A builder of industrial machines wants to sell a six-axis painting robot arm to paint shops and line integrators, from a catalogue. Its customers spray solvent paint on panels, cabinets and vehicle parts. People now stand in that mist, and their coats vary from shift to shift.

The arm stands on the booth floor and carries a spray gun. It works in an explosive atmosphere, so loss of any protection must cut its power. Overspray has to wipe off the parts nearest the gun. After a shutdown the robot must still know its position. The control cabinet stands outside and is a separate product.

The builder has a machine shop and two fitters for final assembly. Tooling must pay for itself within 300 arms.

| Need | Target or limit |
|---|---|
| Payload and reach | 10 kg at 2.6 m, from the turning axis to the gun's mounting face, gun level |
| Centre of the load | up to 100 mm ahead of that face and 50 mm off its axis |
| Turn about the vertical | at least 100° each way |
| Gun speed at full reach | at least 4 m/s |
| Repeatability at the gun | ±1 mm |
| Mass, with floor mounting | 650 kg at most |
| Supply | 200 V three-phase, 5 kW |
| Atmosphere | zone 1, gas group IIB, T4, to the IEC 60079 series |
| Position kept without power | 4 weeks |
| Gun mounting | ISO 9409-1-50-4-M6 |
| Floor mounting | four M20 anchors on a 610 mm square |
| Volume | 150 a year |
| Works cost, without cabinet | €30,000 |

The designer's answer:

Reach and speed come first. 4 m/s at 2.6 m is 1.54 rad/s, or 88°/s, so I rate the three main axes at 100°/s. I take 156:1 at shoulder and elbow (2,600 rpm) and 147:1 on the turn (2,450 rpm). The 2 and 3 kW servos are rated at about 2,000 rpm (3,000 W / 14.3 N m = 210 rad/s), so top speed lies above their rated point.

**Keeping the elbow drive off the elbow**

The plain layout puts the elbow motor and reducer at the elbow. They weigh 10 and 22 kg, and 32 kg × 9.81 × 1.0 m adds 314 N m to the shoulder. It also puts another large motor enclosure out among the paint. I put that drive at the shoulder instead, opposite the shoulder's own, and let it turn a 255 mm crank. A rod parallel to the lower arm pulls the forearm's tail.

The links are 1,000 mm from shoulder to elbow, then 1,375 mm along and 185 mm up to the wrist's bend axis. The shoulder stands 250 mm ahead of the turning axis.

With the parallelogram, the shoulder feels the forearm's weight as if it hung at the elbow. My weight tally gives 52 kg for the forearm, 18 kg for the wrist with its shafts and 42 kg for the lower arm. At 80° forward, (10 + 52 + 18) × 9.81 × 0.985 = 773 N m, and the lower arm adds about 200. The drive is rated at 1,600 N m, so I leave out a balancer. Its brake holds 16 × 156 = 2,500 N m. I estimate that the elbow needs under 500 N m with the forearm level, against 800.

The price is a limited fold. Near a straight line the rod loses its lever, so the controller keeps crank and rod between 30° and 150° apart, with polyurethane buffers just beyond. At 30° the lever halves, and the elbow's 2,000 N m peak puts 2,000 / 0.127 = 15.7 kN in the rod. The rod is slim and set back about 23 mm where it passes the arm's hub. That section, about 40 × 36 mm, sees 11 MPa direct and about 40 MPa in bending, together under a third of heat-treated A356's yield; its fatigue life isn't worked out yet.

**Links that are cast**

The lower arm is a box of 153 × 140 mm with 9 mm walls. Its weakest section is at the cable gland's hole, where the modulus is about 165 cm³. The shoulder's 4,000 N m peak gives a nominal 24 MPa there. An overrun into the front shoulder buffer is worse: up to 45 kN × 0.165 m = 7,400 N m, or 45 MPa, and about 135 at the hole's edge. The wall there has to be checked for that and thickened. In iron with the same walls it would weigh about 111 kg, which uses up most of the spare mass and adds over 300 N m at the shoulder. A welded box would need hub, fork and stop lugs welded on and machined afterwards, on every arm. Permanent dies for a metre-long part are unlikely to pay back in 300 arms.

So the lower arm, rod, elbow housing, cone and elbow cover are sand-cast in A356. Most cast walls get 1.2° of draft, and many machined faces 3 mm of stock. Base, turret and crank are iron, where mass does little harm; turret and crank are ductile. Flat covers are laser-cut, and round parts turned.

The cost aim also makes both shoulder reducers the same size, with one motor flange for both sides.

**Turning, and getting the cables through**

A hollow cycloidal reducer carries the turret on its own bearings. I estimate 3,030 N m of tilt at rated torques, against 3,920 allowed, and 6,630 at the peaks, against 7,840 for a moment. With the arm over a corner of the plate, those peaks pull on one anchor with about 6,630 / 0.863 m = 7.7 kN. A 700 mm square plate, 25 mm thick, spreads the 470 mm foot to the booth's anchors.

Slip rings would allow endless turning, which nobody asks for. Nine cables, four air tubes and an earth lead rise through a 44 mm bore instead, with 640 mm free to twist. At 120° that is 188° a metre, and the cables are rated for 360°. The wrist's cables go on in a loop across the shoulder, up inside the lower arm and through the 34 mm bore of the elbow shaft.

**A wrist with no wires**

Motors in the wrist would need protected wiring through two moving joints, next to the gun. I put three 400 W motors above the elbow and drive the wrist by three nested shafts inside a 90 mm tube.

The inner shaft is 10 mm thick and runs at 3,000 rpm. Over its full 1,275 mm between end bearings it would whirl at about 740 rpm, from (π²/L²)(d/4)√(E/ρ). Two ball bearings in acetal sleeves cut the spans to about 425 mm, which raises that to at most about 6,600 rpm. The middle shaft has one such steady.

An in-line hollow wrist needs special bevel gears. To hold the cost I offset the tool axis 130 mm below and 86 mm beside the roll axis, and use six catalogue mitre gears and a toothed belt. With the load centre at its worst, the bend lever is √(165² + 180²) = 244 mm, or 24 N m, against 33 rated. Roll sees about 26 N m against 40, and twist 5 against 15, before a few newton metres for the hand itself.

The roll gears come after their reducer, so their play reaches the gun. An eccentric sets them to 0.03 mm, which at a 48 mm pitch radius is 2 arcmin.

**Solvent outside, sparks inside**

A flameproof cover over the wrist motors would have to hold an explosion. On about 0.2 m², 0.7 MPa is 140 kN. Purging with clean air loads the same cover with 100 N at the exhaust valve's 500 Pa, so a 5 mm casting on M5 screws will do. Air goes to the three motor cans and the elbow cover, and returns round the cables to the base. The main sockets lie outside the purge and are flameproof; the two purge switches have an intrinsically safe socket.

**Building and servicing it**

The fitters join turret, reducer and base first, then push the two shoulder reducers into the turret's cheeks. The crank is lowered in between them and gets its motor, then the lower arm and its motor follow. The wrist is built on the bench and slides into the forearm with its shafts. The forearm goes into the fork, then the rod is pinned and the harness pulled in. Later, neck and knuckle each come off from outside by six screws.

**Where it stands against the brief**

- Payload: met on the static sums; dynamic load to be tested.
- Reach: met on nominal sizes only, with 3 mm to spare. At the fold limit the lower arm leans 70° forward and the forearm dips 22°, which puts the bend axis at 250 + 942 + 1,278 + 68 = 2,538 mm. A level gun's face stands 65 mm further out, at 2,603 mm. A forearm of 1,350 mm would miss by about 20 mm. Half a degree lost at the fold limit costs 3 mm, so the tolerances must be added up and the tube lengthened to suit.
- Load centre: met on static torque.
- Turn: met, 120° each way.
- Speed: the drive's 100°/s gives 4.5 m/s at 2.6 m; to be tested, as the turn motor then runs above its rated speed.
- Repeatability: to be tested, once the drives' play is added up: 1 arcmin at the turn is 0.76 mm.
- Mass: met. The budget is 495 kg with the plate; my tally runs nearer 560, so the first arm gets weighed.
- Supply: 200 V is met. The motors total 8.2 kW, so 5 kW depends on the duty. The controller must cap their joint draw, and that is to be tested.
- Atmosphere: not shown yet. T4 surface temperatures and purge times need working out, and the arm is still to be certified. The cabinet must cut all three supplies when pressure is lost; an interlock for undone flameproof plugs isn't in the model yet. Zone 1 purging needs 50 Pa, and the pressure switch trips at 100. Cells for the encoders would stay live when the purge is lost. Their leads would share the wrist motors' power cables and couldn't be made intrinsically safe there, so all six motors have encoders that count turns by gears, without cells.
- Position without power: met. The gears in the encoders keep count with no supply at all.
- Gun and floor mountings: met, by four M6 on a 50 mm circle and four M20 on a 610 mm square.
- Wiping down: met from the forearm's tube to the tool flange, the parts nearest the gun. The tube and the wrist's castings are smooth, but strap saddles, screw scallops in the collar, open zero holes and standing screw heads would hold paint there. So the gun's two 24 mm hoses, coiled behind the shoulder until a gun is fitted, then lie under smooth clamps that lift off by one flush screw each. The collar's screws are sunk into the seal retainer from the front and painted over, and plugs close the wrist's zero holes. An acetal ring covers the last reducer's screws, and the knuckle's grease plug and the gun bracket's screws are countersunk. Further back, the cone's screw scallops, the ribbed cans, the shoulder conduits and the zero holes there will still hold paint.
- Volume: the processes suit 150 a year; capacity is to be tested.
- Cost and tooling payback: not costed; parts and tooling must be priced before release. Sand castings, shared drives and catalogue wrist gears serve them.

Besides the gland's hole, three weak spots remain. An overrun into the fold buffers puts an estimated 125 MPa in the fork. Heat-treated A356 yields at about 165 MPa, too close for a casting that holds up the forearm, so the fork needs thicker walls, still to be worked out. Heavy places on thin cast walls may hide shrink voids, so the first lower arm, gear case, cone, long can and elbow cover get sectioned. With the gun bracket on, the controller stops the bend 100° under straight instead of 135°, as the bracket would meet the seal retainer at about 106°.

The model that follows does not yet have the thicker fork, the thicker wall at the gland's hole or the plugs' interlock, nor does it name the castings' heat treatment, and that holds up its release.

design.py (build123d, millimetres) builds the pieces and their assembly, and ends with product, the parts list, where each made piece names the folder of its shop programs. Its other words: bodies: what moves as one, the first standing still; joins: how the copies of a body hold; joints: a tree, each at 0 in the pose drawn; flexible: thin and springy; loops: pins that close a linkage; couples: gears, screws, belts and cables; cables: drawn only; order: each copy with the way it comes from, and how far; show: about six seconds of the product at work; stands: false if it is held, hung or bolted down; mounted: what a wall, door or bench holds; yearly: how many are made in a year; spec: the ratings, loads, sizes and flows of such a product; turn: leaves its place by turning; drives: what moves each axis; tools: tool points with their payload. Part 1 of 6:

FILE: design.py
"""Six-axis painting robot with a parallelogram elbow drive and an offset wrist, 10 kg at 2.6 m."""
import functools
import math
from dataclasses import dataclass

from build123d import *


# ---- Axes
FOOT_TURN = -59                           # the foot's front, seen from the arm
SHOULDER_X, SHOULDER_Z = 250, 785         # axis 2
ARM_LENGTH, ARM_LEAN = 1000, 5            # axis 2 to axis 3; leaning back
FOREARM_LENGTH, FOREARM_RISE = 1375, 185  # axis 3 to axis 5; axis 4 above axis 3
FOREARM_DIP = 32.5
TAIL = (-250, -50)                        # the rod's upper pin, from the elbow
CRANK_LENGTH = math.hypot(*TAIL)
CRANK_ANGLE = math.degrees(math.atan2(TAIL[1], TAIL[0])) % 360 - FOREARM_DIP
TOOL_SIDE, TOOL_DROP = 86, 130            # axis 6 beside axis 4 and under axis 5

# ---- Castings and fits
DRAFT, STOCK = 1.2, 3                     # degrees on most cast walls, and machining stock
LEAD = 0.5                                # lead-in chamfers
EDGE_BREAK = 0.4                          # on cut edges that a hand meets
SLIP, PRESS = 0.04, 0.02                  # play of a spigot; interference of a bearing ring: half for small rings, twice for taper rollers
GASKET, SQUEEZED = 1, 0.8                 # flat rubber, free and fitted
FLAT = 0.3                                # ground on a 10 mm shaft for a set screw
ZERO_HOLE = (4, 6)                        # reamed on both sides of each axis: a two-pin gauge enters the pair at its zero
O_RING_GROOVE = (4, 2.3)                  # for a cord of 3
PITCH = {3: 0.5, 4: 0.7, 5: 0.8, 6: 1, 8: 1.25, 10: 1.5, 12: 1.75, 16: 2, 20: 2.5}
CLEAR = {3: 3.4, 4: 4.5, 5: 5.5, 6: 6.6, 8: 9, 10: 11, 12: 13.5, 20: 22}


def ring(pcd, count, first=0, centre=(0, 0)):
    turns = [math.radians(first + 360 * k / count) for k in range(count)]
    return [(centre[0] + pcd / 2 * math.cos(t), centre[1] + pcd / 2 * math.sin(t)) for t in turns]


def grid(a, b, centre=(0, 0)):
    return [(centre[0] + i * a / 2, centre[1] + j * b / 2) for i, j in ((1, 1), (-1, 1), (-1, -1), (1, -1))]


def paired(spots):
    return [(side * a, b) for a, b in spots for side in (1, -1)]


# ---- Floor plate and base (z from the floor, +x the foot's front)
PLATE_SIDE, PLATE_TOP = 700, 25
ANCHORS = grid(610, 610)
JACK_BLOCK, JACK_BLOCK_AT = (60, 75, 60), (245, -305)
FOOT_SIDE, FOOT_TOP = 470, 53
FOOT_BOLTS = grid(406, 406)
EYE_BOLTS, EYE_SEAT = grid(310, 424), 100
FOOT_DOWELS = EYE_BOLTS[::2]
DRUM_R, DRUM_TOP = 235, 264
FOOT_LEDGE, LEDGE_HOLES = (330, 90), paired([(138, 74)])  # along the foot's front, tapped for the transport frame
FLOOR_OPENING, FLOOR_SEAT, FLOOR_COVER_D, FLOOR_SCREWS = 380, 31, 436, ring(410, 12, 15)
DECK_UNDER, DECK_CAST, DECK_TOP = 150, 158, 185  # screw seats, cast underside, and the seat of reducer 1
RIB_ANGLES, RIB_THICK, FRONT_RIB = (45, 90, 135, 225, 270, 315), 12, 50  # they hang the deck in the drum
DRAIN_FACE, DRAIN_COVER, DRAIN_SCREWS = 238, (70, 174, 6), [(0, 130), (0, 210)]
DRAIN_Z, DRAIN_PLUG, SUMP_D, WELL_DRAIN = 169, (20, 1.5, 10), 62, (120, 0)
# Axis 1 brings 500 J at full speed and reach. A buffer takes them in half its length, with 45 kN at the end, which the block's pocket bears
STOP_R, STOP_Z, STOP_ANGLE, STOP_SPAN, TURN_BUFFER, STOP_AT = 186, 296, 27, (254, 320), (50, 80), 122
STOP_OUTLINE, STOP_BOLTS, STOP_BOLT_SEAT = (163, 208), [(188, 15), (188, -15)], 304
CLAMP_R, CLAMP_ANGLE, SERVICE_LOOP = 140, 68, (192, 75)  # the harness reaches the base's clamp the long way round, at this radius and height
BASE_CLAMP, BASE_EARTH, TURRET_CLAMP, CLAMP_RISE = ring(2 * CLAMP_R, 1, CLAMP_ANGLE)[0], (-120, 55), (165, 0), 36
PORT_FACE, PORT_Z, PORT_SIZE, PORT_WINDOW = -243, 132, (220, 140), (178, 98)  # connector plate
PORT_SCREWS = grid(196, 116) + [(0, 58), (0, -58)]
POWER_AT, SIGNAL_AT, SAFE_AT, AIR_AT, SWITCH_AT, EXHAUST_AT, EARTH_AT = (-52, 0), (23, -17), (74, 35), (73, -34), (73, 2), (38, 34), (4, 36)
EARTH_WASHER = 0.7                        # DIN 6798 A for M6
# Ex db IIB receptacles to IEC 60079-1: the plug's shell makes its flame path in the long barrel, and the back is potted
POWER_SOCKET, SIGNAL_SOCKET = (80, 66, 66, 52, 5), (66, 53, 54, 42, 5)  # flange, screws apart, barrel, back, screw
SOCKET_FLANGE, SOCKET_BACK, SOCKET_HIGH, SOCKET_WALL, FLAME_PATH = 6, 45, 62, 6, 40
GUIDE_D, GUIDE_BORE, GUIDE_SPAN, GUIDE_SCREWS, GUIDE_O_RING = 50, 44, (134, 358), ring(70, 4, 45), (50, 2)  # cable guide

# ---- Axis 1
# Its bearings bear a tilt of 3920 N m, and 7840 for a moment; axes 2 and 3 put 3030 on them at their rated torques, and 6630 at their peaks.
TURN_OUTPUT_D, TURN_OUTPUT_BOLTS = 190, ring(142, 10, 18)
DECK_O_RING, HUB_O_RING = (167, 3), (101, 3)  # outside and inside the bolts
TURN_PILOT_D, TURN_FLANGE, TURN_CASE_BOLTS = 210, (225, 245), ring(233, 12, 15)
TURN_SEAL = (270, 310, 16)
GUIDE_SEAL, GUIDE_SEAL_Z = (GUIDE_D, 65, 8), 330
TURN_MODULE, TURN_WHEEL_TEETH, TURN_PINION_TEETH, TURN_GEAR_Z, TURN_GEAR_WIDTH = 2, 96, 24, 290, 16
TURN_WHEEL_BORE, TURN_WHEEL_SCREWS = 64, ring(80, 6)
TURN_REDUCTION, FILLER_Z = 36.75, 316
TURN_MOTOR_X, TURN_MOTOR_Z = -TURN_MODULE * (TURN_WHEEL_TEETH + TURN_PINION_TEETH) / 2, 345

# ---- Turret
SKIRT_R, SKIRT_LOW, SKIRT_TOP, TURRET_WALL = 233, 268, 348, 9
SKIRT_IN, SKIRT_LUG = 224, 22             # the skirt's inside, and the two stop lugs in it
TURRET_SIDE = [(-6, 330, 30), (233, 330, 30), (388, 678, 300), (388, 830, 30), (124, 830, 30), (50, 520, 120), (-6, 450, 40)]
TURRET_HALF, CHEEK_IN, CHEEK_FACE, CHEEK_R, TURRET_EDGE, SKIRT_BLEND = 212, 116, 218, 146, 14, 8
CHIN = [(207, 324), (500, 634)]           # the cone that leads from the skirt into the body
SLOT_R, LEDGE_Z, LEDGE_FALL = 153, 665, 14
SLOT_SIDE = [(470, LEDGE_Z - LEDGE_FALL, 10), (470, 1000, 10), (-70, 1000, 10), (-70, 490, 10), (170, 490, 60), (250, LEDGE_Z, 10)]
PEDESTAL_TOP, PEDESTAL_BORE = 430, 184
HATCH_AT, HATCH_TILT, HATCH_SIZE, HATCH_WINDOW, HATCH_SCREWS = (332, 0, 562), 24, (280, 116), (228, 64), grid(254, 90) + [(0, 45), (0, -45)]
GLAND_PLATE, GLAND_PLATE_SEAT, GLAND_PLATE_THICK = [(66, 492, 6), (208, 492, 6), (208, 626, 6), (96, 626, 6)], 211, 6
GLAND_WINDOW, GLAND_SCREWS = [(80, 512, 10), (190, 512, 10), (190, 606, 10), (100, 606, 10)], [(78, 502), (198, 502), (198, 616), (104, 616)]
CHEEK_GLANDS, CHEEK_GLAND_FACE = [(102, 558), (162, 558)], GLAND_PLATE_SEAT + SQUEEZED + GLAND_PLATE_THICK
CHEEK_PLUGS = [(116, 659), (234, 592), (321, 616)]  # they close the core's vents
LOOP_GLAND, HOSE_NIPPLES = (70, -42), [(-165, 388), (-95, 388)]
# Axis 2 brings 245 J at full speed, and going forward its weight adds 220 J over the buffer's stroke. The front buffer (500 J, 45 kN) hangs under an ear of the near cheek,
# 78 from the main bearing, and tilts it by 3500 N m; the rear one (380 J) by 6900. The bearing takes 7840 for a moment
FRONT_BUFFER, FRONT_STOP_R, FRONT_STOP_Y, FRONT_STOP_ANGLE = TURN_BUFFER, 165, -82, 207.5  # square to the front lug at half its stroke: met 81 degrees forward
EAR_THICK, EAR_FACE, EAR_FOOT = 42, 152, (112, 690)
CHANNEL_R, CHANNEL_WIDE, CHANNEL_LIP = 193, 65, 622  # the front lug runs in a channel along the near cheek
LUG_BUFFER_AT, LUG_BUFFER = (0, 118), (50, 60)  # up the slot's ramp: met 52 degrees back
CRANK_BUFFER_AT, CRANK_BUFFER, CRANK_PAD = (93, 48), (40, 40), 6  # met with the forearm 46 over level
BAND_SIZE, BREAK_AT, BREAK_SCREWS, TURRET_EARTH = (70, 24), (30, 128), [(0, 17), (0, -17)], (-31, 134)  # behind the ramp, facing the hatch
ZERO_ANGLE, CHEEK_ZERO, HUB_ZERO = 135, (143.3, 135), (132.8, -104)  # radius and side; arm upright, forearm level

# ---- Axes 2 and 3 (distances from the middle plane)
SHOULDER_REDUCTION = 156
OUTPUT_FACE, OUTPUT_D, OUTPUT_BACK, OUTPUT_BOLTS = 110, 170, 205, ring(130, 12, 15)
CASE_D, CASE_PILOT_D, CASE_FLANGE, CASE_BOLTS = 250, 204, (165, 190), ring(226, 12)
MOTOR_FLANGE_D, MOTOR_FACE, CASE_BOLT_SEAT = 270, 245, 234
GREASE_ANGLES, GREASE_DEPTH = (75, 255), 13  # filler and drain in the motor flange
BIG_PILOT, BIG_SHAFT, BIG_KEY, BIG_SCREWS = 110, (22, 55), (6, 2.5), ring(145, 4, 45)  # 130 frame
OUTPUT_O_RING, CASE_O_RING, MOTOR_O_RING = (152, 3), (CASE_PILOT_D, 2), (BIG_PILOT, 2)

# ---- Motor cans
CAN_FLANGE, CAN_R, CAN_BORE, LONG_CAN, SHORT_CAN = (208, 14), 103, 180, 260, 195
TURN_CAN = 135
CAN_SCREWS, CAN_RIBS, CAN_RIB_GAP = ring(240, 4, 45), (20, 33, 57, 70), 18
CAN_SPIGOT, CAN_O_RING, LID_O_RING = 192, (189, 3), (167, 3)
LID_D, LID_LENGTH, LID_SCREW_SEAT = 222, 34, 11
BOX_FACE, BOX_FROM_END, BOX_SIZE = -104, 53, (96, 66, 58)
BOX_SCREWS, BOX_GLANDS, BOX_ROOM = grid(82, 52), [(-19, 0), (19, 0)], (74, 48)
# The leads of motors 2 and 3 end in panel sockets. These pass the can's slot sideways and are screwed across it, so that their plugs are latched outside the can
PLUG_SLOT, PLUG_EARS, PLUG_SCREWS, PLUG_SPAN = (66, 24), (10, 44, 3), [(0, 17.5), (0, -17.5)], (-14, 32)
POWER_PLUG, ENCODER_PLUG = (18, 22), (12, 22)

# ---- Lower arm (z along it): rows of z, rear, front, half width
ARM_ROWS = [(30, -45, 80, 66), (100, -45, 105, 70), (200, -44, 109, 70), (640, -38, 115, 70), (668, -37, 116, 80), (700, -36, 116, 117),
            (728, -36, 114, 128), (765, -39, 108, 128), (880, -52, 84, 128), (ARM_LENGTH, -59, 59, 128)]
ARM_WALL, ARM_EDGE, HUB_R = 9, 18, 135
LUG_ANGLE, LUG_REACH, LUG_NOSE, LUG_HALF = 182, 184, 16, 18  # the hub's rear stop lug
FRONT_LUG_ANGLE, FRONT_LUG, FRONT_LUG_WIDE = 296, [(112, -36, 2), (139, 0, 12), (188, 0, 3), (188, 18, 12), (106, 68, 3)], 52  # under the hub, beside the reducer
HUB_FLAT = -90                            # on the hub's far half: the rod clears it through the fold buffers' whole stroke
FORK_IN, FORK_ROOT, FORK_R, FORK_FACE = 72, 885, 65, 132
PANEL, PANEL_SEAT, PANEL_THICK = [(4, 752, 28), (62, 752, 28), (53, 910, 10), (-23, 910, 10)], 126, 6
PANEL_SCREWS = [(-8, 738), (74, 738), (66, 830), (52, 910), (-23, 910), (-18, 830)]
CAP_D, CAP_THICK, CAP_SCREWS, CAP_O_RING = 120, 16, ring(104, 4, 45), (87, 3)
ARM_GLAND, ARM_GLAND_FACE, ARM_PAD, ARM_PAD_FACE, ARM_BUMPER = (-28, 230), -41, (15, 215), 108, (46, 14)
HOSE_HOLES, HOSE_HOLE_FACE, ROD_HOSE_HOLE = paired([(32, 750)]), 109, (-4, 423)  # tapped for hose clips
STOP_WALL = 25                            # the front wall behind the fork's ramp
FORK_RAMP_AT, FORK_RAMP_TILT = (107, 0, 770), 19  # the front wall slopes back between the cheeks
FORK_STOP_AT, FORK_STOP_TILT, FORK_STOP_RIDGE = (-36, 0, 890), 30, [(-47, 850, 3), (28, 878, 3), (-22, 920, 5), (-49, 880, 3)]  # the seat of the rear fold buffers
CLIP_LUG_FACE, ARM_CLIP, ARM_EARTH = -70, (4, 785), (4, 815)  # behind the near panel
ELBOW_BEARING, ELBOW_BEARING_Y, ELBOW_SEAL, ELBOW_BORE = (50, 80, 20), 82, (60, 80, 8), 34
ELBOW_SHIM = (63, 80, 0.5)                # chosen at assembly, for the preload

# ---- Crank and rod
ROD_Y, ROD_THICK, ROD_EYE = 48, 36, (72, 46)
ROD_SIDE = [(-30, 0, 4), (6, 0, 4), (-2, 120, 200), (-2, 310, 40), (22, 372, 40), (26, ARM_LENGTH, 4), (-26, ARM_LENGTH, 4), (-30, 400, 200), (-42, 300, 200), (-44, 90, 100)]
ROD_BEARING, ROD_BEARING_GAP, ROD_SEAL, ROD_SPACER = (25, 47, 15), 4, (32, 47, 6), 11
ROD_STACK = 2 * ROD_BEARING[2] + ROD_BEARING_GAP
PIN_HEAD, PIN_PILOT, PIN_THREAD = (ROD_SEAL[0], 28), 8, (20, 22)
PIN_RELIEF = (17.7, 3.15)                 # the thread ends in it, so that the pin runs in until its head clamps the cones
CRANK_IN, TAIL_PIN_FACE = (ROD_Y + side * (ROD_STACK / 2 + ROD_SPACER) for side in (1, -1))

# ---- Elbow housing (x along the forearm, z up from axis 3)
SEAM, FLOOR_UNDER, KEEL_HALF, TAIL_HALF = 77, 65, 66, 95
KEEL_SIDE = [(-170, 72, 3), (-170, -20, 3), (-62, -8, 25), (-52, -52, 45), (56, -52, 50), (58, 42, 20), (245, 58, 3), (245, 72, 3)]
TAIL_SIDE = [(-280, 72, 3), (-294, -90, 38), (-222, -90, 30), (-196, -32, 25), (-152, -14, 3), (-164, 72, 3)]
TAIL_SLOT, PIN_WALL, SHAFT_SCREW_Y, HOUSING_EARTH = (21, 76), 32, 45, (-60, 90)
# Two pairs of buffers stop the parallelogram at 29 and 151 degrees between crank and rod: one under the keel, which meets the fork's ramp, and one in the fork,
# which meets the keel. Forearm, load, rotor and weight bring 135 J, which a pair takes with 38 kN; it is good for 245 J
FOLD_BUFFER, KEEL_BUFFER_SEAT, KEEL_BUFFERS, FORK_BUFFERS = (40, 30), 60, [(221, 39), (221, -39)], paired([(36, 0)])

# ---- Teardrop cover and cone: rows of distance from axis 3, half width, bottom, top, roundness
TEARDROP = [(-282, 108, 52, 90, 0), (-266, 134, 54, 128, 0), (-240, 158, 56, 176, 0), (-198, 182, 58, 224, 0), (-145, 202, 60, 265, 0), (-90, 216, 60, 290, 0),
            (-35, 225, 60, 299, 0), (60, 231, 60, 301, 0), (180, 232, 60, 301, 0), (264, 230, 60, 300, 0)]
CONE_ROWS = [(262, 230, 63, 300, 0), (285, 226, 71, 297, 0), (305, 212, 84, 291, 0.15), (324, 180, 102, 281, 0.45), (350, 138, 118, 267, 0.75), (390, 88, 131, 248, 1),
             (430, 57, 137, 235, 1), (470, 46.5, 138.5, 231.5, 1)]
TEARDROP_CURVE = [(0, 1), (0.25, 0.985), (0.5, 0.935), (0.72, 0.84), (0.89, 0.68), (0.98, 0.5), (1, 0.35), (0.985, 0.21), (0.91, 0.085), (0.72, 0.025), (0.38, 0.008), (0, 0)]
COVER_WALL, COVER_RIM, COVER_SEAL = 5, 14, (6, 6)  # the seal is FKM sponge
# Two screws under the cone draw the cover's milled front edge up to their spacers, which squeezes the seal by a third; the rim's screws are tightened after them
COVER_FRONT, DRAW_SCREWS, DRAW_SCREW_SEAT, DRAW_SPACER = 261, paired([(184, -100.5)]), 275, (5.3, 8, 8)
RIDGE, RIDGE_HALF = [(-62, 235, 4), (78, 235, 4), (26, 314, 16), (-12, 314, 14)], 168
DOME_AT, DOME_TILT, DOME_LIP = 238, 23, 3  # the seam round the dome over the motors: its height over axis 3, its slope, and its lip
RIM_OPENING = [(-60, -212, 45), (60, -212, 45), (110, -60, 62), (163, 290, 16), (-163, 290, 16), (-110, -60, 62)]
COVER_SCREWS = paired([(128, -228), (168, -130), (184, -20), (188, 105), (188, 225)])
SIDE_HATCH_AT, SIDE_HATCH_SIZE, SIDE_HATCH_WINDOW, SIDE_HATCH_FACE, SIDE_HATCH_THICK, SIDE_HATCH_SCREWS = (143, 160), (108, 74), (80, 48), 229, 4, grid(94, 60)
TEST_PLUG_AT, TEST_PLUG_FACE = (221, -55), 193
CONE_FACE, CONE_SCREW_SEAT = 265, 281
CONE_SCREWS = paired([(198, -63), (180, 38), (68, 86), (68, -92)])
CONE_DOWELS = [(-196, -10), (196, -22)]
TUBE_D, TUBE_WALL, TUBE_FROM, TUBE_TO = 90, 4, 470, 1105
CONE_SPIGOT, COLLAR_SPIGOT, TUBE_PIN, BOND_GAP = 70, 50, 25, 0.3
SADDLES, SADDLE_SIZE, HOSE_D = (555, 975), (68, 16, 26), 24  # smooth clamps over the gun's two hoses, on top of the tube
COLLAR_D, COLLAR_END, COLLAR_SCREWS, RETAINER_END = 110, 1178, ring(97, 8), 1197  # the screws are flush in the retainer's front, and painted over
RETAINER_GAP = 0.2                        # so that it clamps the bearing, not the collar
ROLL_ZERO = 22.5                          # the zero holes of axis 4, between two screws

# ---- Wrist drives in the elbow (x across, y up from axis 4, z from axis 3)
CASE_FACE, CASE_WEB, PLATE_THICK = 50, (124, 142), 10
PLATE_BACK = CASE_FACE - SQUEEZED - PLATE_THICK
CASE_OUTLINE = [(-80, -66, 44), (118, -66, 44), (118, 20, 44), (90, 46, 44), (-80, 49, 44)]
CASE_CHAMBER = [(-78, -51, 30), (120, -51, 30), (120, 18, 30), (90, 45, 30), (-78, 51, 30)]
CASE_FLANGE_OUTLINE = [(-150, -100, 11), (150, -100, 11), (192, -58, 22), (176, 33, 19), (80, 74, 27), (-80, 74, 27), (-176, 33, 19), (-192, -58, 22)]
CASE_SCREWS = [(-100, 82), (20, 84), (126, 65), (156, 0), (138, -92), (20, -95), (-100, -92), (-116, 0)]
CASE_DOWELS = [(-40, 86), (80, -95)]
CASE_FEET, FOOT_PINS = paired([(92, 95), (92, 165), (92, 232)]), [(-92, 130), (92, 198)]
# The fast pairs run at 6.6 m/s at most, in a sealed case that is half full of semi-fluid grease.
FAST_MODULE, FAST_TEETH, FAST_WIDTH, FAST_ANGLES = 1.5, 28, 10, {"bend": 120, "twist": 240}
CASE_PLUGS, CASE_SEAL, SMALL_O_RING, GEARHEAD_O_RING = [(34, 66), (-74, -66)], (50, 68, 8), (50, 1.5), (80, 1.5)  # filler and drain
ROLL_MODULE, ROLL_TEETH, ROLL_WIDTH, ROLL_BACKLASH = 2, 48, 16, 0.07
# The roll pair comes after its reducer, so its play is set at assembly: an eccentric pushes the gearhead along its slotted seat until 0.03 is left (2 arcmin), and its screws clamp it there.
MESH_CLOSED, MESH_TRAVEL, ECCENTRIC, ECCENTRIC_Y = 0.15, 0.3, (18, 8, 1), -24  # the eccentric's diameter, height and throw
PINION_SHRINK, WHEEL_SHRINK = 0.03, 0.04  # both gears go on at 150 C; the fits alone carry 270 and 230 N m, and the keys clock them
TWIST_GEAR_Z, BEND_GEAR_Z, ROLL_GEAR_Z, HUB_Z = 62, 74, 98, 52
MOTOR_AT = {"roll": (ROLL_MODULE * ROLL_TEETH - MESH_CLOSED, 0), **{axis: ring(2 * FAST_MODULE * FAST_TEETH, 1, angle)[0] for axis, angle in FAST_ANGLES.items()}}
SMALL_PILOT, SMALL_SHAFT, SMALL_KEY, SMALL_SCREWS = 50, (14, 35), (5, 2), ring(70, 4, 45)  # 60 frame
GEARHEAD_PILOT, GEARHEAD_SHAFT, GEARHEAD_BACK, GEARHEAD_SCREWS = 80, 22, 52, ring(105, 4, 45)
GEARHEAD_FLANGE = 90
ECCENTRIC_AT = (MOTOR_AT["roll"][0] + (GEARHEAD_FLANGE + ECCENTRIC[0]) / 2, ECCENTRIC_Y)  # its screw
WRIST_REDUCTION, CLIP_AT, CLIP_SCREW = 50, (30, -62), (50, -62)
ROLL_TUBE, ROLL_TUBE_SPAN, ROLL_JOURNAL, ROLL_TAIL_Z, ROLL_LAP = (50, 3), (160, 1160), 45, 96.5, 40
BEND_JOURNAL, BEND_BORE, TWIST_D = 25, 18, 10
BEND_SEAL, TWIST_SEAL = (BEND_JOURNAL, 32, 4), (TWIST_D, BEND_BORE, 4)
# Each steady is a sealed ball bearing in a sleeve, centred and damped by an O-ring; it comes out with the shaft that it carries.
# The middle shaft then whirls above 8000 rpm and the inner one above 6000; their motors give 3000.
ROLL_STEADIES, BEND_STEADIES, STEADY_LENGTH, STEADY_PLAY = (712,), (498, 922), 9, 0.3
ROLL_STEADY_RING, BEND_STEADY_RING, ROLL_STEADY_GROOVE, BEND_STEADY_GROOVE = (41, 2), (15.7, 1.5), (2.2, 4.85), (5.5, 7.5)
ROLL_BEARING, ROLL_BEARING_Z, ROLL_SEAL, REAR_BEARING, REAR_BEARING_Z = (60, 76, 8), 1172, (60, 80, 8), (45, 68, 12), 126
ROLL_RING, ROLL_GROOVE = (58.4, 66.4, 0.8), 0.9  # single-turn spiral ring for a 60 shaft, and its groove
ROLL_KEY, ROLL_KEY_Z = (8, 3, 4, 18), 115  # DIN 6885-1: width, height over the shaft, depth in it, length
BEND_KEY, BEND_KEY_Z, MITRE_KEY_Z = (5, 1.1, 1.9, 10), 89, 30.5  # DIN 6885-3; the mitre gears' keys from the apex
TWIST_KEY, TWIST_KEY_Z, SMALL_MITRE_KEY_Z = (3, 1.2, 1.8, 10), 64, 15.5  # DIN 6885-1, in all five hubs of axis 6: 24 MPa at its peak, 90 at the motor's
TWIST_HUB_Z, TWIST_RING, TWIST_GROOVE = 54, (9.6, 13.2, 1), 1.1  # DIN 471: two rings locate the inner shaft, one each side of its wheel and rear bearing
TWIST_RINGS = (TWIST_HUB_Z - TWIST_GROOVE, BEND_GEAR_Z + 5)  # where their grooves begin

# ---- Wrist (from axis 5; the neck and the screws at its ends from axis 3)
NECK_D, NECK_FROM, NECK_TO, NECK_BORE, NECK_SPIGOT, ROLL_NOSE = 86, 1199, 1295, 56, 60, 34
WRIST_SCREW_ANGLES, NECK_SCREW_Z, KNUCKLE_SCREW_Z, KNUCKLE_SCREW_R = range(30, 360, 60), 1218, 1306, 44  # flush and painted over; knuckle and neck come off from outside
KNUCKLE_R, KNUCKLE_RIM, KNUCKLE_NOSE, GREASE_PLUG_X, GREASE_PLUG_Y = 60, 45, 38, -23, -44.5  # the plug is flush and painted over
SMALL_MITRE, LARGE_MITRE = (1, 24, 5, 10, 19, 21, 3), (1.5, 32, 8, 25, 38, 36, 4)  # module, teeth, face, bore, hub, back, set screw
MITRE_NOSE = 9.5                          # apex to the small mitre gear's front
BEND_CASE_D, BEND_CASE_FACE, BEND_CASE_SCREWS = 94, 42, ring(83, 8, 22.5)
BEND_OUTPUT_D, BEND_OUTPUT_FACE, BEND_OUTPUT_SCREWS, BEND_SCREW_SEAT = 64, 74, ring(52, 8, 22.5), 96
HAND_SIDE, HAND_LEG = [(0, 0, 54), (-21, -140, 32), (33, -152, 20)], [(0, -10, 52), (-21, -140, 32), (33, -152, 20)]
HAND_IN, HAND_FLOOR, HAND_OUT, HAND_FRONT = 47, 111, 125, 50
HAND_SCREWS = [(0, 44), (-44, 0), (-8, -160), (38, -70), (44, 0)]
BELT_LENGTH, BELT_SLACK, BELT_BACK, PULLEY_TEETH, BELT_PITCH = 345, 0.4, 1.7, 16, 5  # the idler takes up the slack
PULLEY_D = PULLEY_TEETH * BELT_PITCH / math.pi - 1.14  # HTD 5M, over the teeth
CROSS_X = -math.sqrt(((BELT_LENGTH - BELT_SLACK - PULLEY_TEETH * BELT_PITCH) / 2) ** 2 - TOOL_DROP ** 2)
IDLER_D, IDLER_THROW, IDLER_ALONG, IDLER_PRESS = 24, 3.5, 86, 5
IDLER_AT, IDLER_SCREW = (tuple(Vector(PULLEY_D / 2 + BELT_BACK - IDLER_PRESS + IDLER_D / 2, -s).rotate(Axis.Z, math.degrees(math.atan(CROSS_X / TOOL_DROP))))[:2] for s in (IDLER_ALONG, IDLER_ALONG + IDLER_THROW))
PULLEY_END, PULLEY_HUB, PULLEY_FLAT, THROUGH_BEARING_Y, END_PLAY = 119.5, 0.6, 4, 99, 0.4
SHAFT_END = PULLEY_END - 0.5              # short of the pulley's face, so that the screw clamps the pulley
TWIST_CASE_D, TWIST_CASE_FACE, TWIST_CASE_SCREWS, TWIST_OUTPUT_SCREWS = 66, 14, ring(57, 8, 22.5), ring(21, 6)
FLANGE_D, FLANGE_THICK, FLANGE_RECESS, FLANGE_SCREWS, FLANGE_PIN = 63, 15, 31.5, ring(50, 4, 45), (0, 25)  # ISO 9409-1-50-4-M6; 7 of the recess are free over the screws
BRACKET, BRACKET_WALL, BRACKET_CORNER, BRACKET_HOLE, BRACKET_STEP = (120, 75, 74), 12, 30, (100, -14), (45, 2)


# ---- Seats, outlines and features
@dataclass(frozen=True)
class Seat:
    """A face that a tool works on, with its outward direction and two directions across."""
    origin: Vector
    out: Vector
    a: Vector
    b: Vector

    def at(self, a=0, b=0, up=0):
        return self.origin + self.a * a + self.b * b + self.out * up

    def plane(self, a=0, b=0, up=0):
        return Plane(self.at(a, b, up), x_dir=self.a, z_dir=self.out)

    def lifted(self, up):
        return Seat(self.at(up=up), self.out, self.a, self.b)

    def moved(self, place):
        point = lambda v: (place * Pos(v)).position
        return Seat(point(self.origin), *(point(v) - place.position for v in (self.out, self.a, self.b)))

    def places(self, spots=((0, 0),), up=0):
        return [Location(self.plane(a, b, up)) for a, b in spots]


def seat(way, level, centre=(0, 0)):
    """The face at `level` that looks along `way`; across it run (y, z), (x, z) or (x, y)."""
    axes = [Vector(1, 0, 0), Vector(0, 1, 0), Vector(0, 0, 1)]
    normal = axes.pop("XYZ".index(way[1]))
    return Seat(normal * level + axes[0] * centre[0] + axes[1] * centre[1], normal * int(way[0] + "1"), *axes)


def sides(axis, level, centre=(0, 0)):
    return [seat("-" + axis, -level, centre), seat("+" + axis, level, centre)]


def radial(r, z, angles):
    """Seats round the z axis that look outward."""
    return [seat("+X", r, (0, z)).moved(Rot(0, 0, angle)) for angle in angles]


def on_rim(r, y, angle):
    """A seat round the y axis that looks outward, at an angle from +x toward +z."""
    return seat("+X", r, (y, 0)).moved(Rot(0, -angle, 0))


# An outline is a string of circles (a, b, radius), anticlockwise, with tangents between; a negative radius is a hollow corner.
def disc(d, centre=(0, 0)):
    return [(*centre, d / 2)]


def oblong(a, b, r, centre=(0, 0)):
    return [(*spot, r) for spot in grid(a - 2 * r, b - 2 * r, centre)]


def grown(outline, by):
    return [(a, b, r + by) for a, b, r in outline]


def rounded(corners):
    """The outline of a polygon whose corners (a, b, radius) are rounded."""
    outline = []
    for before, (a, b, r), after in zip(corners[-1:] + corners, corners, corners[1:] + corners[:1]):
        p, q = (Vector(c[0] - a, c[1] - b).normalized() for c in (before, after))
        centre = Vector(a, b) + (p + q) * (r / abs(p.cross(q).Z))
        outline.append((centre.X, centre.Y, math.copysign(r, q.cross(p).Z)))
    return outline


def arcs(outline):
    """Start, middle, end and radius of each arc."""
    normals = [math.atan2(q[1] - p[1], q[0] - p[0]) - math.acos((p[2] - q[2]) / math.dist(p[:2], q[:2])) for p, q in zip(outline, outline[1:] + outline[:1])]
    found = []
    for (a, b, r), start, end in zip(outline, normals[-1:] + normals, normals):
        sweep = (end - start) % math.tau if r >= 0 else -((start - end) % math.tau)
        found.append((*((a + r * math.cos(start + sweep * t), b + r * math.sin(start + sweep * t)) for t in (0, 0.5, 1)), r))
    return found


def sketch(on, outline):
    if len(outline) == 1:
        return Face(Wire.make_circle(outline[0][2], on.plane(*outline[0][:2])))
    bends, edges = arcs(outline), []
    for (start, middle, end, r), following in zip(bends, bends[1:] + bends[:1]):
        if r:
            edges.append(Edge.make_three_point_arc(on.at(*start), on.at(*middle), on.at(*end)))
        edges.append(Edge.make_line(on.at(*end), on.at(*following[0])))
    face = Face(Wire(edges))
    return face if face.normal_at().dot(on.out) > 0 else -face


def prism(on, outline, height, taper=0):
    face = sketch(on, outline)
    return Solid.extrude_taper(face, on.out * height, taper) if taper else Solid.extrude(face, on.out * height)


def parted(axis, outline, half, edge=0, level=0, taper=DRAFT):
    """A body drafted both ways from its parting plane, its outer edges rounded."""
    halves = []
    for way in "-+":
        on = seat(way + axis, level)
        body = prism(on, outline, half, taper)
        halves.append(body.fillet(edge, body.faces().sort_by(Axis((0, 0, 0), on.out))[-1].edges()) if edge else body)
    return halves[0].fuse(halves[1]).clean()


def blended(body, other, r):
    """Two bodies as one, with a fillet where they meet."""
    whole = body.fuse(other).clean()
    return whole.fillet(r, new_edges(body, other, combined=whole))


def spun(profile, on=seat("+Z", 0)):
    """A profile of (radius, height) revolved about the seat's normal."""
    face = Face(Wire.make_polygon([on.at(r, 0, h) for r, h in profile]))
    return Solid.revolve(face, 360, Axis(on.origin, on.out))


def eased(profile, r):
    """A revolved body like spun(), about z, with the corners (radius, height, round) rounded."""
    return Solid.revolve(sketch(seat("-Y", 0), rounded([(*p, r)[:3] for p in profile])), 360, Axis.Z)


def flowing(rows, count):
    """Rows at even steps, on curves that pass through the given ones and never overshoot them."""
    steps = [math.hypot(b[0] - a[0], max(abs(v - u) for u, v in zip(a[1:4], b[1:4]))) for a, b in zip(rows, rows[1:])]
    rates = [[(v - u) / h for u, v in zip(a, b)] for a, b, h in zip(rows, rows[1:], steps)]
    slopes = [rates[0], *([2 * p * q / (p + q) if p * q > 0 else 0 for p, q in zip(a, b)] for a, b in zip(rates, rates[1:])), rates[-1]]
    out = []
    for i in range(count):
        s, k = i * sum(steps) / (count - 1), 0
        while k < len(steps) - 1 and s > steps[k]:
            s, k = s - steps[k], k + 1
        t, h = s / steps[k], steps[k]
        out.append([(1 + 2 * t) * (1 - t) ** 2 * a + t * (1 - t) ** 2 * h * p + t * t * (3 - 2 * t) * b + t * t * (t - 1) * h * q
                    for a, b, p, q in zip(rows[k], rows[k + 1], slopes[k], slopes[k + 1])])
    return out


FEATURES, _open = {}, []                  # what is machined on each piece, for its programs and its threads


def piece(make):
    @functools.cache
    @functools.wraps(make)
    def built(*sizes):
        _open.append([])
        shape = make(*sizes)
        FEATURES[id(shape)] = _open.pop()
        return shape
    return built


def cut(solids, **feature):
    _open[-1].append(feature)
    add(solids, mode=Mode.SUBTRACT)


def shaft_of(on, spot, profile):
    return spun([(0, profile[0][1]), *profile, (0, profile[-1][1])], Seat(on.at(*spot), on.out, on.a, on.b))


def faced(name, on, outline, stock=STOCK, hole=0):
    """Takes the stock off a face that stands free."""
    cut(prism(on, grown(outline, 2), stock + 1), kind="face", name=name, on=on, outline=outline, stock=stock, hole=hole)


def pocket(name, on, outline, depth, over=0, tool=None, through=False, band=None):
    """over: how high the cast face may stand above the seat; band: the width of a seat round a cored window."""
    cut(prism(on.lifted(-depth), outline, depth + over + 0.01), kind="pocket", name=name, on=on, outline=outline, depth=depth, over=over, tool=tool, through=through, band=band)


def trimmed(name, on, outline, depth, stock):
    """Leaves a boss of this outline standing, and takes `stock` off all round it."""
    low = on.lifted(-depth)
    cut(prism(low, grown(outline, stock), depth + 1).cut(prism(low, outline, depth + 1)), kind="boss", name=name, on=on, outline=outline, depth=depth, stock=stock)


def bored(name, on, d, depth, at=(0, 0), was=0, over=0, fit=False, through=False, lead=True):
    """was: the hole that is there already. A fit is finished to H7 and has a lead-in, unless it lies too deep for a chamfer mill."""
    lead = lead and fit
    mouth = [(d / 2 + LEAD, over + 0.01), (d / 2 + LEAD, over), (d / 2, over - LEAD)] if lead else [(d / 2, over + 0.01)]
    cut(shaft_of(on, at, [*mouth, (d / 2, -depth)]), kind="bore", name=name, on=on, d=d, depth=depth, at=at, was=was, over=over, fit=fit, through=through, lead=lead)


def chamfered(name, on, d, size):
    """The edge of a round boss."""
    cut(spun([(d / 2 - size - 0.5, 0.5), (d / 2 + 0.5, -size - 0.5), (d / 2 + 0.5, 0.5)], on), kind="chamfer", name=name, on=on, d=d, size=size)


def broken(name, on, outline):
    """The edge all round a face of this outline."""
    low = on.lifted(-EDGE_BREAK - 1)
    cut(prism(low, grown(outline, 2), 2).cut(prism(low, grown(outline, 1), 2, 45)), kind="edge", name=name, on=on, outline=outline)


def grooved(name, on, o_ring_size):
    d, (width, depth) = sum(o_ring_size), O_RING_GROOVE
    cut(spun([(d / 2 - width / 2, 1), (d / 2 - width / 2, -depth), (d / 2 + width / 2, -depth), (d / 2 + width / 2, 1)], on), kind="groove", name=name, on=on, d=d, width=width, depth=depth)


def rebate(o_ring_size):
    """Diameter and depth of the step round a pilot's mouth in which a flange squeezes this O-ring by a quarter."""
    bore, cord = o_ring_size
    return bore + round(2.8 * cord, 1), round(0.75 * cord, 1)


def rebated(on, o_ring_size, at=(0, 0)):
    bored("O-ring rebate", on, *rebate(o_ring_size), at=at, was=o_ring_size[0] - 6)


def ring_groove(d, z0, z1):
    cut(spun([(d / 2, z0), (d / 2 + 3, z0), (d / 2 + 3, z1), (d / 2, z1)]), kind="ring groove", d=d, span=(z0, z1))


def point_of(d, angle=118):
    return d / 2 * math.tan(math.radians(90 - angle / 2))


def drilled(name, on, spots, d, depth, over=0, through=True, sink=0):
    mouth = [(sink / 2, over + 0.01), (sink / 2, 0), (d / 2, (d - sink) / 2)] if sink else [(d / 2, over + 0.01)]
    tip = [(d / 2, -depth - 0.5)] if through else [(d / 2, -depth), (0.01, -depth - point_of(d))]
    cut([shaft_of(on, s, mouth + tip) for s in spots], kind="drill", name=name, on=on, spots=spots, d=d, depth=depth, over=over, through=through, sink=sink)


def spot_faced(name, on, spots, d, over):
    """Counterbores and spot faces, down to the seat."""
    cut([shaft_of(on, s, [(d / 2, over + 0.01), (d / 2, 0)]) for s in spots], kind="spot face", name=name, on=on, spots=spots, d=d, over=over)


def reamed(name, on, spots, d, depth, through=False, short=1):
    """short: how far above the drill's cone the reamer stops."""
    tip = [] if through else [(d / 2 - 0.1, -depth), *[(d / 2 - 0.1, -depth - short)] * short, (0.01, -depth - short - point_of(d - 0.2))]
    cut([shaft_of(on, s, [(d / 2 + LEAD, 0.01), (d / 2 + LEAD, 0), (d / 2, -LEAD), (d / 2, -depth), *tip]) for s in spots], kind="ream", name=name, on=on, spots=spots, d=d, depth=depth, through=through, short=short)


def zero_hole(on):
    reamed("zero hole", on, [(0, 0)], *ZERO_HOLE, short=0)


def doweled(on, spots, d, depth, through=False):
    """A reamed hole for the first dowel, and for the second a short slot that points at the first."""
    (a, b), step = spots[1], (Vector(spots[1]) - Vector(spots[0])).normalized() * 0.75
    reamed("dowel", on, spots[:1], d, depth, through)
    pocket("dowel slot", on, [(a + side * step.X, b + side * step.Y, d / 2 + 0.01) for side in (-1, 1)], depth, tool=d - 1.5, through=through)


def tapped(name, on, spots, d, depth, through=False, pitch=None, over=0):
    pitch = pitch or PITCH[d]
    core = round((d - pitch) * 20) / 20
    tip = [] if through else [(core / 2, -depth), (core / 2, -depth - 2 * pitch), (0.01, -depth - 2 * pitch - point_of(core))]
    cut([shaft_of(on, s, [(d / 2, over + 0.01), (d / 2, -depth - 0.5 * through), *tip]) for s in spots],
        kind="tap", name=name, on=on, spots=spots, d=d, depth=depth, through=through, pitch=pitch, core=core, over=over)


def turned(profile, edge=LEAD):
    """Revolves (diameter, z) corners, listed up the outside and down the bore; square outside corners are chamfered."""
    points, out = [Vector(d / 2, z) for d, z in profile], []
    for before, p, after in zip(points[-1:] + points, points, points[1:] + points[:1]):
        u, v = before - p, after - p
        if p.X > 0 and abs(u.dot(v)) < 1e-6 and v.cross(u).Z > 0 and min(u.length, v.length) > 2 * edge:
            out += [p + u.normalized() * edge, p + v.normalized() * edge]
        else:
            out.append(p)
    section = [(p.X, p.Y) for p in out]
    _open[-1].append(dict(kind="turn", profile=section))
    revolve(Face(Wire.make_polygon([(r, 0, z) for r, z in section])), Axis.Z)


def plate(outline, thick):
    _open[-1].append(dict(kind="plate", outline=outline, thick=thick))
    extrude(sketch(seat("+Z", 0), outline), thick)


def gasket(outline, window, screws, d, dowels=()):
    top = seat("+Z", GASKET)
    with BuildPart() as part:
        plate(outline, GASKET)
        if window:
            pocket("window", top, window, GASKET, through=True)
        drilled("screws", top, screws, CLEAR[d], GASKET)
        if dowels:
            drilled("dowels", top, dowels, CLEAR[6], GASKET)
    return part.part


def screw_flat(z0, z1):
    """On the +y side of a 10 mm shaft."""
    level = TWIST_D / 2 - FLAT
    cut(Solid.make_box(8, 2, z1 - z0, Plane((-4, level, z0))), kind="flat", name="set screw flat", level=level, span=(z0, z1))


def hexagon(across, z, height):
    return Solid.extrude(Face(Wire.make_polygon([(a, b, z) for a, b in ring(across / math.cos(math.pi / 6), 6)])), (0, 0, height))


def keyway(bore, key, z0, z1):
    """A broached keyway along +x for a key (width, height over the shaft)."""
    reach = bore / 2 + key[1] + 0.3
    cut(Solid.make_box(reach, key[0], z1 - z0, Plane((0, -key[0] / 2, z0))), kind="keyway", width=key[0], reach=reach, span=(z0, z1))


def hobbed(module, teeth, z0, z1, backlash=0.12):
    """Involute teeth, the first on +x."""
    pitch_r, angle = module * teeth / 2, math.radians(20)
    base_r, root, tip = pitch_r * math.cos(angle), pitch_r - 1.25 * module, pitch_r + module
    involute = lambda a: math.tan(a) - a
    half = lambda r: (math.pi * module / 2 - backlash) / (2 * pitch_r) + involute(angle) - involute(math.acos(min(1, base_r / r)))
    at = lambda r, a: Vector(r * math.cos(a), r * math.sin(a), z0)
    radii, edges = [max(root, base_r), (max(root, base_r) + tip) / 2, tip + 0.1], []
    for k in range(teeth):
        a, b = math.tau * k / teeth, math.tau * (k + 1) / teeth
        edges += [Edge.make_three_point_arc(*(at(r, a - half(r)) for r in radii)), Edge.make_line(at(radii[2], a - half(radii[2])), at(radii[2], a + half(radii[2]))),
                  Edge.make_three_point_arc(*(at(r, a + half(r)) for r in radii[::-1]))]
        gap = [at(radii[0], a + half(root)), *([at(root, a + half(root)), at(root, b - half(root))] if root < base_r else []), at(radii[0], b - half(root))]
        edges += [Edge.make_line(p, q) for p, q in zip(gap, gap[1:])]
    gaps = Face(Wire.make_circle(tip + 2, Plane((0, 0, z0))), [Wire(edges)])
    cut(Solid.extrude(gaps, (0, 0, z1 - z0)), kind="hob", module=module, teeth=teeth, span=(z0, z1), backlash=backlash)


# ---- Floor plate and base
@piece
def make_floor_plate():
    top, outline = seat("+Z", PLATE_TOP), oblong(PLATE_SIDE, PLATE_SIDE, 6)
    with BuildPart() as part:
        plate(outline, PLATE_TOP)
        broken("top", top, outline)
        drilled("anchor holes", top, ANCHORS, 22, PLATE_TOP)
        tapped("foot bolts", top, FOOT_BOLTS, 20, PLATE_TOP, through=True)
        reamed("dowels", top, FOOT_DOWELS, 12, PLATE_TOP, through=True)
    return part.part


@piece
def make_jack_block():
    with BuildPart() as part:
        Box(*JACK_BLOCK, align=(Align.CENTER, Align.CENTER, Align.MIN))
    return part.part


PORT = seat("-X", PORT_FACE, (0, PORT_Z))
DRAIN = seat("+X", DRAIN_FACE)
STOP_FACES = [seat(way + "Y", -int(way + "1") * TURN_BUFFER[1] / 2, (STOP_R, STOP_Z)).moved(Rot(0, 0, int(way + "1") * STOP_ANGLE)) for way in "-+"]


def stop_outline():
    """A wedge between the two buffers' seats."""
    half = lambda x: x * math.tan(math.radians(STOP_ANGLE)) - TURN_BUFFER[1] / 2 / math.cos(math.radians(STOP_ANGLE))
    inner, outer = STOP_OUTLINE
    return rounded([(inner, -half(inner), 6), (outer, -half(outer), 6), (outer, half(outer), 6), (inner, half(inner), 6)])


@functools.cache
def base_skin():
    low = seat("+Z", PLATE_TOP - STOCK)
    rise = lambda z: z - PLATE_TOP + STOCK
    with BuildPart() as part:
        add(prism(low, oblong(FOOT_SIDE + 4, FOOT_SIDE + 4, 24), rise(FOOT_TOP + 2), 2))
        add(eased([(0, FOOT_TOP - 5, 0), (DRUM_R, FOOT_TOP - 5, 0), (DRUM_R - 4.5, DRUM_TOP, 4), (151, DRUM_TOP, 0), (148, DECK_TOP + STOCK, 8), (0, DECK_TOP + STOCK, 0)], 0))
        for x, y in EYE_BOLTS:
            add(prism(low, [(x, y, 21), (x * 0.86, y * 0.86, 26)], rise(EYE_SEAT + 2), 2))
        add(prism(low, oblong(44, DRAIN_COVER[0] + 16, 8, (DRAIN_FACE - 15, 0)), rise(DRUM_TOP - 3), DRAFT))
        add(prism(low, oblong(60, FOOT_LEDGE[0], 8, (FOOT_SIDE / 2 - 26, 0)), rise(FOOT_LEDGE[1]), 2))
        add(prism(low, oblong(60, PORT_SIZE[0] + 16, 10, (PORT_FACE + 24, 0)), rise(PORT_Z + PORT_SIZE[1] / 2 + 6), DRAFT))
    return part.part


@functools.cache
def base_room():
    with BuildPart() as part:
        add(eased([(0, 0, 0), (FLOOR_OPENING / 2, 0, 0), (FLOOR_OPENING / 2, FLOOR_SEAT + 16, 4), (DRUM_R - 9, FLOOR_SEAT + 16, 8), (DRUM_R - 13.5, DRUM_TOP - 11, 6), (171, DRUM_TOP - 11, 6),
                   (168, DECK_CAST, 12), (103, DECK_CAST, 10), (92, DECK_UNDER - STOCK, 10), (0, DECK_UNDER - STOCK, 0)], 0))
        rib = rounded([(150, DECK_CAST + 8, 4), (DRUM_R, DECK_CAST - 48, 4), (DRUM_R, DRUM_TOP, 4), (150, DRUM_TOP, 4)])
        add([prism(seat("+Y", -RIB_THICK / 2), rib, RIB_THICK).rotate(Axis.Z, angle) for angle in RIB_ANGLES], mode=Mode.SUBTRACT)
        add(prism(seat("+Y", -FRONT_RIB / 2), rib, FRONT_RIB), mode=Mode.SUBTRACT)
        add(prism(seat("+X", 70), oblong(36, 40, 12, (0, DRAIN_Z)), 150), mode=Mode.SUBTRACT)
        add(prism(seat("+Z", STOP_SPAN[0] - 14), oblong(80, 150, 10, (STOP_R + 8, 0)), 24), mode=Mode.SUBTRACT)
        add(prism(PORT.lifted(-60), oblong(*PORT_WINDOW, 10), 90))
    return part.part

@piece
def make_base():
    under, deck, seat_top, drum_top = seat("-Z", PLATE_TOP), seat("-Z", DECK_UNDER), seat("+Z", DECK_TOP), seat("+Z", DRUM_TOP)
    with BuildPart() as part:
        add(base_skin())
        add(base_room(), mode=Mode.SUBTRACT)
        faced("foot", under, oblong(FOOT_SIDE + 32, FOOT_SIDE + 18, 24))
        drilled("foot bolts", under, FOOT_BOLTS, CLEAR[20], FOOT_TOP + 2 - PLATE_TOP)
        doweled(under, FOOT_DOWELS, 12, 20)
        bored("floor cover seat", under, FLOOR_COVER_D + 4, FLOOR_SEAT - PLATE_TOP, was=FLOOR_OPENING)
        tapped("floor cover screws", seat("-Z", FLOOR_SEAT), FLOOR_SCREWS, 5, 9)
        bored("screw seats under the deck", deck, 172, 0, over=STOCK)
        drilled("reducer bolts", deck, TURN_OUTPUT_BOLTS, CLEAR[12], DECK_TOP + STOCK - DECK_UNDER, over=STOCK)
        bored("cable guide seat", deck, GUIDE_D, DECK_TOP + STOCK - DECK_UNDER, fit=True, through=True, lead=False)
        rebated(deck, GUIDE_O_RING)
        tapped("cable guide screws", deck, GUIDE_SCREWS, 5, 10)
        spot_faced("clamp and earth seats", seat("-Z", DECK_CAST + 1), [BASE_CLAMP, BASE_EARTH], 16, 1)
        tapped("harness clamp", seat("-Z", DECK_CAST + 1), [BASE_CLAMP], 8, 14)
        tapped("earth screw", seat("-Z", DECK_CAST + 1), [BASE_EARTH], 6, 10)
        bored("reducer seat", seat_top, TURN_OUTPUT_D + SLIP, 0, was=GUIDE_D, over=STOCK, fit=True)
        bored("sump", seat_top, SUMP_D, DECK_TOP - DRAIN_Z + 9, was=GUIDE_D - 1)
        for size in (DECK_O_RING, HUB_O_RING):
            grooved("O-ring groove", seat_top, size)
        bored("seal seat", seat("+Z", DRUM_TOP - TURN_SEAL[2]), TURN_SEAL[1], 0, was=298, over=TURN_SEAL[2], fit=True)
        pocket("stop block's seat", drum_top, grown(stop_outline(), 0.05), DRUM_TOP - STOP_SPAN[0])
        tapped("stop bolts", seat("+Z", STOP_SPAN[0]), STOP_BOLTS, 12, 24)
        spot_faced("washer seats", seat("+Z", FOOT_TOP), FOOT_BOLTS, 42, 2)
        spot_faced("eye bolt seats", seat("+Z", EYE_SEAT), EYE_BOLTS, 42, 2)
        tapped("eye bolts", seat("+Z", EYE_SEAT), EYE_BOLTS, 12, 24)
        pocket("drain cover seat", DRAIN, oblong(DRAIN_COVER[0] + 24, 204, 10, (0, FOOT_LEDGE[1] + 96)), 0, over=7)
        tapped("drain cover screws", DRAIN, DRAIN_SCREWS, 8, 13)
        drilled("drain", DRAIN, [(0, DRAIN_Z)], 18.5, DRAIN_FACE - SUMP_D / 2 + 2)
        tapped("drain plug", DRAIN, [(0, DRAIN_Z)], 20, 14, pitch=1.5)
        drilled("drain of the seal's well", seat_top.lifted(STOCK), [WELL_DRAIN], 8, DECK_TOP + STOCK - DRAIN_Z)
        tapped("transport frame", seat("+X", FOOT_SIDE / 2 + 2.5), LEDGE_HOLES, 10, 20)
        pocket("connector plate seat", PORT, oblong(PORT_SIZE[0] + 24, PORT_SIZE[1] + 8, 10, (0, 2)), 0, over=6, band=41)
        tapped("connector plate screws", PORT, PORT_SCREWS, 5, 11)
    return part.part


@piece
def make_floor_cover():
    with BuildPart() as part:
        plate(disc(FLOOR_COVER_D), 4)
        drilled("screws", seat("+Z", 4), FLOOR_SCREWS, CLEAR[5], 4, sink=11.2)
    return part.part


@piece
def make_floor_gasket():
    return gasket(disc(FLOOR_COVER_D), disc(FLOOR_OPENING), FLOOR_SCREWS, 5)


@piece
def make_drain_cover():
    wide, high, thick = DRAIN_COVER
    with BuildPart() as part:
        plate(oblong(wide, high, 3, (0, FOOT_LEDGE[1] + high / 2)), thick)
        drilled("screws", seat("+Z", thick), DRAIN_SCREWS, CLEAR[8], thick)
    return part.part


@piece
def make_stop_block():
    """Its underside at z = 0."""
    low, high = STOP_SPAN
    with BuildPart() as part:
        plate(stop_outline(), high - low)
        drilled("bolts", seat("+Z", high - low), STOP_BOLTS, CLEAR[12], high - low)
        spot_faced("counterbores", seat("+Z", STOP_BOLT_SEAT - low), STOP_BOLTS, 20, high - STOP_BOLT_SEAT)
        for face in STOP_FACES:
            tapped("buffer", face.moved(Pos(0, 0, -low)), [(0, 0)], 8, 14)
        zero_hole(seat("+X", STOP_OUTLINE[1], (0, STOP_Z - low)))
    return part.part


@piece
def make_connector_plate():
    top = seat("+Z", 6)
    with BuildPart() as part:
        plate(oblong(*PORT_SIZE, 10), 6)
        drilled("screws", top, PORT_SCREWS, CLEAR[5], 6)
        for at, (_, apart, _, back, screw) in ((POWER_AT, POWER_SOCKET), (SIGNAL_AT, SIGNAL_SOCKET)):
            drilled("socket", top, [at], back + 1, 6)
            tapped("socket screws", top, grid(apart, apart, at), screw, 6, through=True)
        tapped("exhaust valve", top, [EXHAUST_AT], 20, 6, through=True, pitch=1.5)
        tapped("earth bolt", top, [EARTH_AT], 6, 6, through=True)
        tapped("air fitting and pressure switch", top, [AIR_AT, SWITCH_AT], 12, 6, through=True, pitch=1.5)
        tapped("switch socket", top, [SAFE_AT], 16, 6, through=True, pitch=1.5)
    return part.part


@piece
def make_connector_gasket():
    return gasket(oblong(*PORT_SIZE, 10), oblong(*PORT_WINDOW, 10), PORT_SCREWS, 5)


@piece
def make_cable_guide():
    (low, high), d = (z - DECK_UNDER for z in GUIDE_SPAN), GUIDE_D - SLIP
    with BuildPart() as part:
        turned([(d, low), (d, -6), (84, -6), (84, 0), (d, 0), (d, high - 2), (d - 1.5, high), (GUIDE_BORE, high), (GUIDE_BORE, low)])
        drilled("screws", seat("-Z", -6), GUIDE_SCREWS, CLEAR[5], 6)
    return part.part


# ---- Turret
SHOULDER_AT, TURN_MOTOR_AT = (SHOULDER_X, SHOULDER_Z), (TURN_MOTOR_X, 0)
HATCH = seat("+X", 0).moved(Pos(HATCH_AT) * Rot(0, HATCH_TILT, 0))
SKIRT_LUG_ANGLE = STOP_AT + STOP_ANGLE + math.degrees(math.atan2(TURN_BUFFER[1] / 2, STOP_R - TURN_BUFFER[0] / 2))  # of the faces that meet the buffers
FILLER = seat("+X", SKIRT_R + 1, (SKIRT_LUG / 2, FILLER_Z)).moved(Rot(0, 0, SKIRT_LUG_ANGLE))
PEDESTAL = oblong(270, 216, 40, (TURN_MOTOR_X + 28, 0))
SLOT_FLOOR, HOSE_SEAT = SLOT_SIDE[3][1], seat("-Y", -107)
RAMP = seat("-X", 0).moved(Pos(SLOT_SIDE[4][0], 0, SLOT_FLOOR) * Rot(0, math.degrees(math.atan2(SLOT_SIDE[5][0] - SLOT_SIDE[4][0], LEDGE_Z - SLOT_FLOOR)), 0))
BAND = Seat(RAMP.at(up=-BAND_SIZE[1]), -RAMP.out, RAMP.a, RAMP.b)
LUG_PATH = on_rim(FRONT_STOP_R, FRONT_STOP_Y, FRONT_STOP_ANGLE).moved(Pos(SHOULDER_X, 0, SHOULDER_Z))
FRONT_STOP = Seat(LUG_PATH.at(0, -0.75 * FRONT_BUFFER[1]), LUG_PATH.b, LUG_PATH.out, LUG_PATH.a)
EAR = [(*SHOULDER_AT, 125), (*tuple(FRONT_STOP.at(up=-EAR_THICK / 2))[::2], 44), (*EAR_FOOT, 20)]


def chin(inset):
    (r0, z0), (r1, z1) = CHIN
    return spun([(0, z0), (r0 - inset, z0), (r1 - inset, z1), (r1 - inset, 1000), (0, 1000)]).rotate(Axis.Z, 180)


def slot(wall):
    on = seat("+Y", -CHEEK_IN - wall)
    channel = [(*SHOULDER_AT, CHANNEL_R + wall), (SHOULDER_X - 60, SHOULDER_Z - 5, CHANNEL_R + wall)]  # it drains to the rear
    lane = [prism(on, outline, CHANNEL_WIDE + 2 * wall) for outline in (channel, grown(oblong(140, 100, 5, (400, CHANNEL_LIP + 50)), wall))]
    return prism(on, grown(rounded(SLOT_SIDE), wall), 2 * (CHEEK_IN + wall)).fuse(prism(on, disc(2 * (SLOT_R + wall), SHOULDER_AT), 2 * (CHEEK_IN + wall)), *lane).clean()


@functools.cache
def turret_skin():
    roof = rounded([(-300, 300, 9), (60, 300, 9), (60, PEDESTAL_TOP + 4.5, 9), (-300, PEDESTAL_TOP + 4.5, 9)])
    with BuildPart() as part:
        body = parted("Y", rounded(TURRET_SIDE), TURRET_HALF) & chin(0)
        skirt = eased([(0, SKIRT_LOW, 0), (SKIRT_R + 1, SKIRT_LOW, 2), (SKIRT_R + 1, SKIRT_TOP - 4, 14), (0, SKIRT_TOP + 8, 0)], 0)
        add(blended(body.fillet(TURRET_EDGE, body.faces().filter_by(Plane.XZ).edges()), skirt, SKIRT_BLEND))
        add(parted("Y", disc(2 * CHEEK_R, SHOULDER_AT), CHEEK_FACE + STOCK))
        add([prism(seat(way + "Y", 0), EAR, wide, DRAFT) for way, wide in (("-", EAR_FACE), ("+", 5))])
        add(prism(seat("+Z", SKIRT_TOP - 12), PEDESTAL, 120) & parted("Y", roof, 120) & prism(seat("+Z", 300), disc(2 * SKIRT_R - 4), 200))
        add(prism(seat("+Z", TURN_FLANGE[1] - STOCK), disc(TURN_SEAL[0] + 2 * STOCK), 40))
    return part.part


@functools.cache
def turret_room():
    """The sealed chamber, with the motor's opening, the hatch and the windows behind the gland plates."""
    wall, floor = TURRET_WALL, seat("+Z", SKIRT_TOP)
    with BuildPart() as part:
        add(prism(seat("+Y", wall - TURRET_HALF), grown(rounded(TURRET_SIDE), -wall - 3), 2 * (TURRET_HALF - wall)) & chin(2 * wall + 1) & prism(floor, disc(1200), 600))
        add(slot(wall), mode=Mode.SUBTRACT)
        add(prism(seat("+Y", -250), disc(2 * CHEEK_R - 12, SHOULDER_AT), 500), mode=Mode.SUBTRACT)
        add(prism(HATCH.lifted(-15), oblong(HATCH_SIZE[0] + 4, HATCH_SIZE[1] + 4, 14), 20), mode=Mode.SUBTRACT)
        add([prism(RAMP.lifted(-18), disc(40, CRANK_BUFFER_AT), 30), prism(seat("-Y", -CHEEK_IN), EAR, EAR_FACE - CHEEK_IN),
             prism(RAMP.lifted(-BAND_SIZE[1]), oblong(2 * (CHEEK_IN + wall), BAND_SIZE[0], 5, LUG_BUFFER_AT), 20)], mode=Mode.SUBTRACT)
        add(prism(floor, oblong(270, 190, 70, (TURN_MOTOR_X + 40, 0)), PEDESTAL_TOP - 18 - SKIRT_TOP))
        add(prism(floor.lifted(30), disc(PEDESTAL_BORE, TURN_MOTOR_AT), 110))
        add([prism(side, rounded(GLAND_WINDOW), 30) for side in sides("Y", TURRET_HALF - 15)])
        add(prism(HATCH.lifted(-25), oblong(*HATCH_WINDOW, 14), 55))
    return part.part


@functools.cache
def turret_slot():
    """The gap between the cheeks, with the cored seats of both reducers."""
    r, wide = CASE_PILOT_D / 2 - 4, CASE_D / 2 - 2
    half = [(wide + 3, CHEEK_IN - 5), (wide + 3, 128), (r, 135), (r, CASE_FLANGE[0] + STOCK), (wide, CASE_FLANGE[0] + STOCK), (wide, CHEEK_FACE + 30)]
    pad = prism(RAMP.lifted(-4), oblong(68, 44, 12, (CRANK_BUFFER_AT[0] + 12, CRANK_BUFFER_AT[1])), CRANK_PAD + 4)
    shelf = prism(FRONT_STOP.lifted(-EAR_THICK), oblong(FRONT_BUFFER[0] + 8, 80, 10, (0, -13)), EAR_THICK)
    return slot(0).cut(pad, shelf).fuse(spun([(0, -half[-1][1]), *[(r, -y) for r, y in half[::-1]], *half, (0, half[-1][1])], seat("+Y", 0, SHOULDER_AT))).clean()
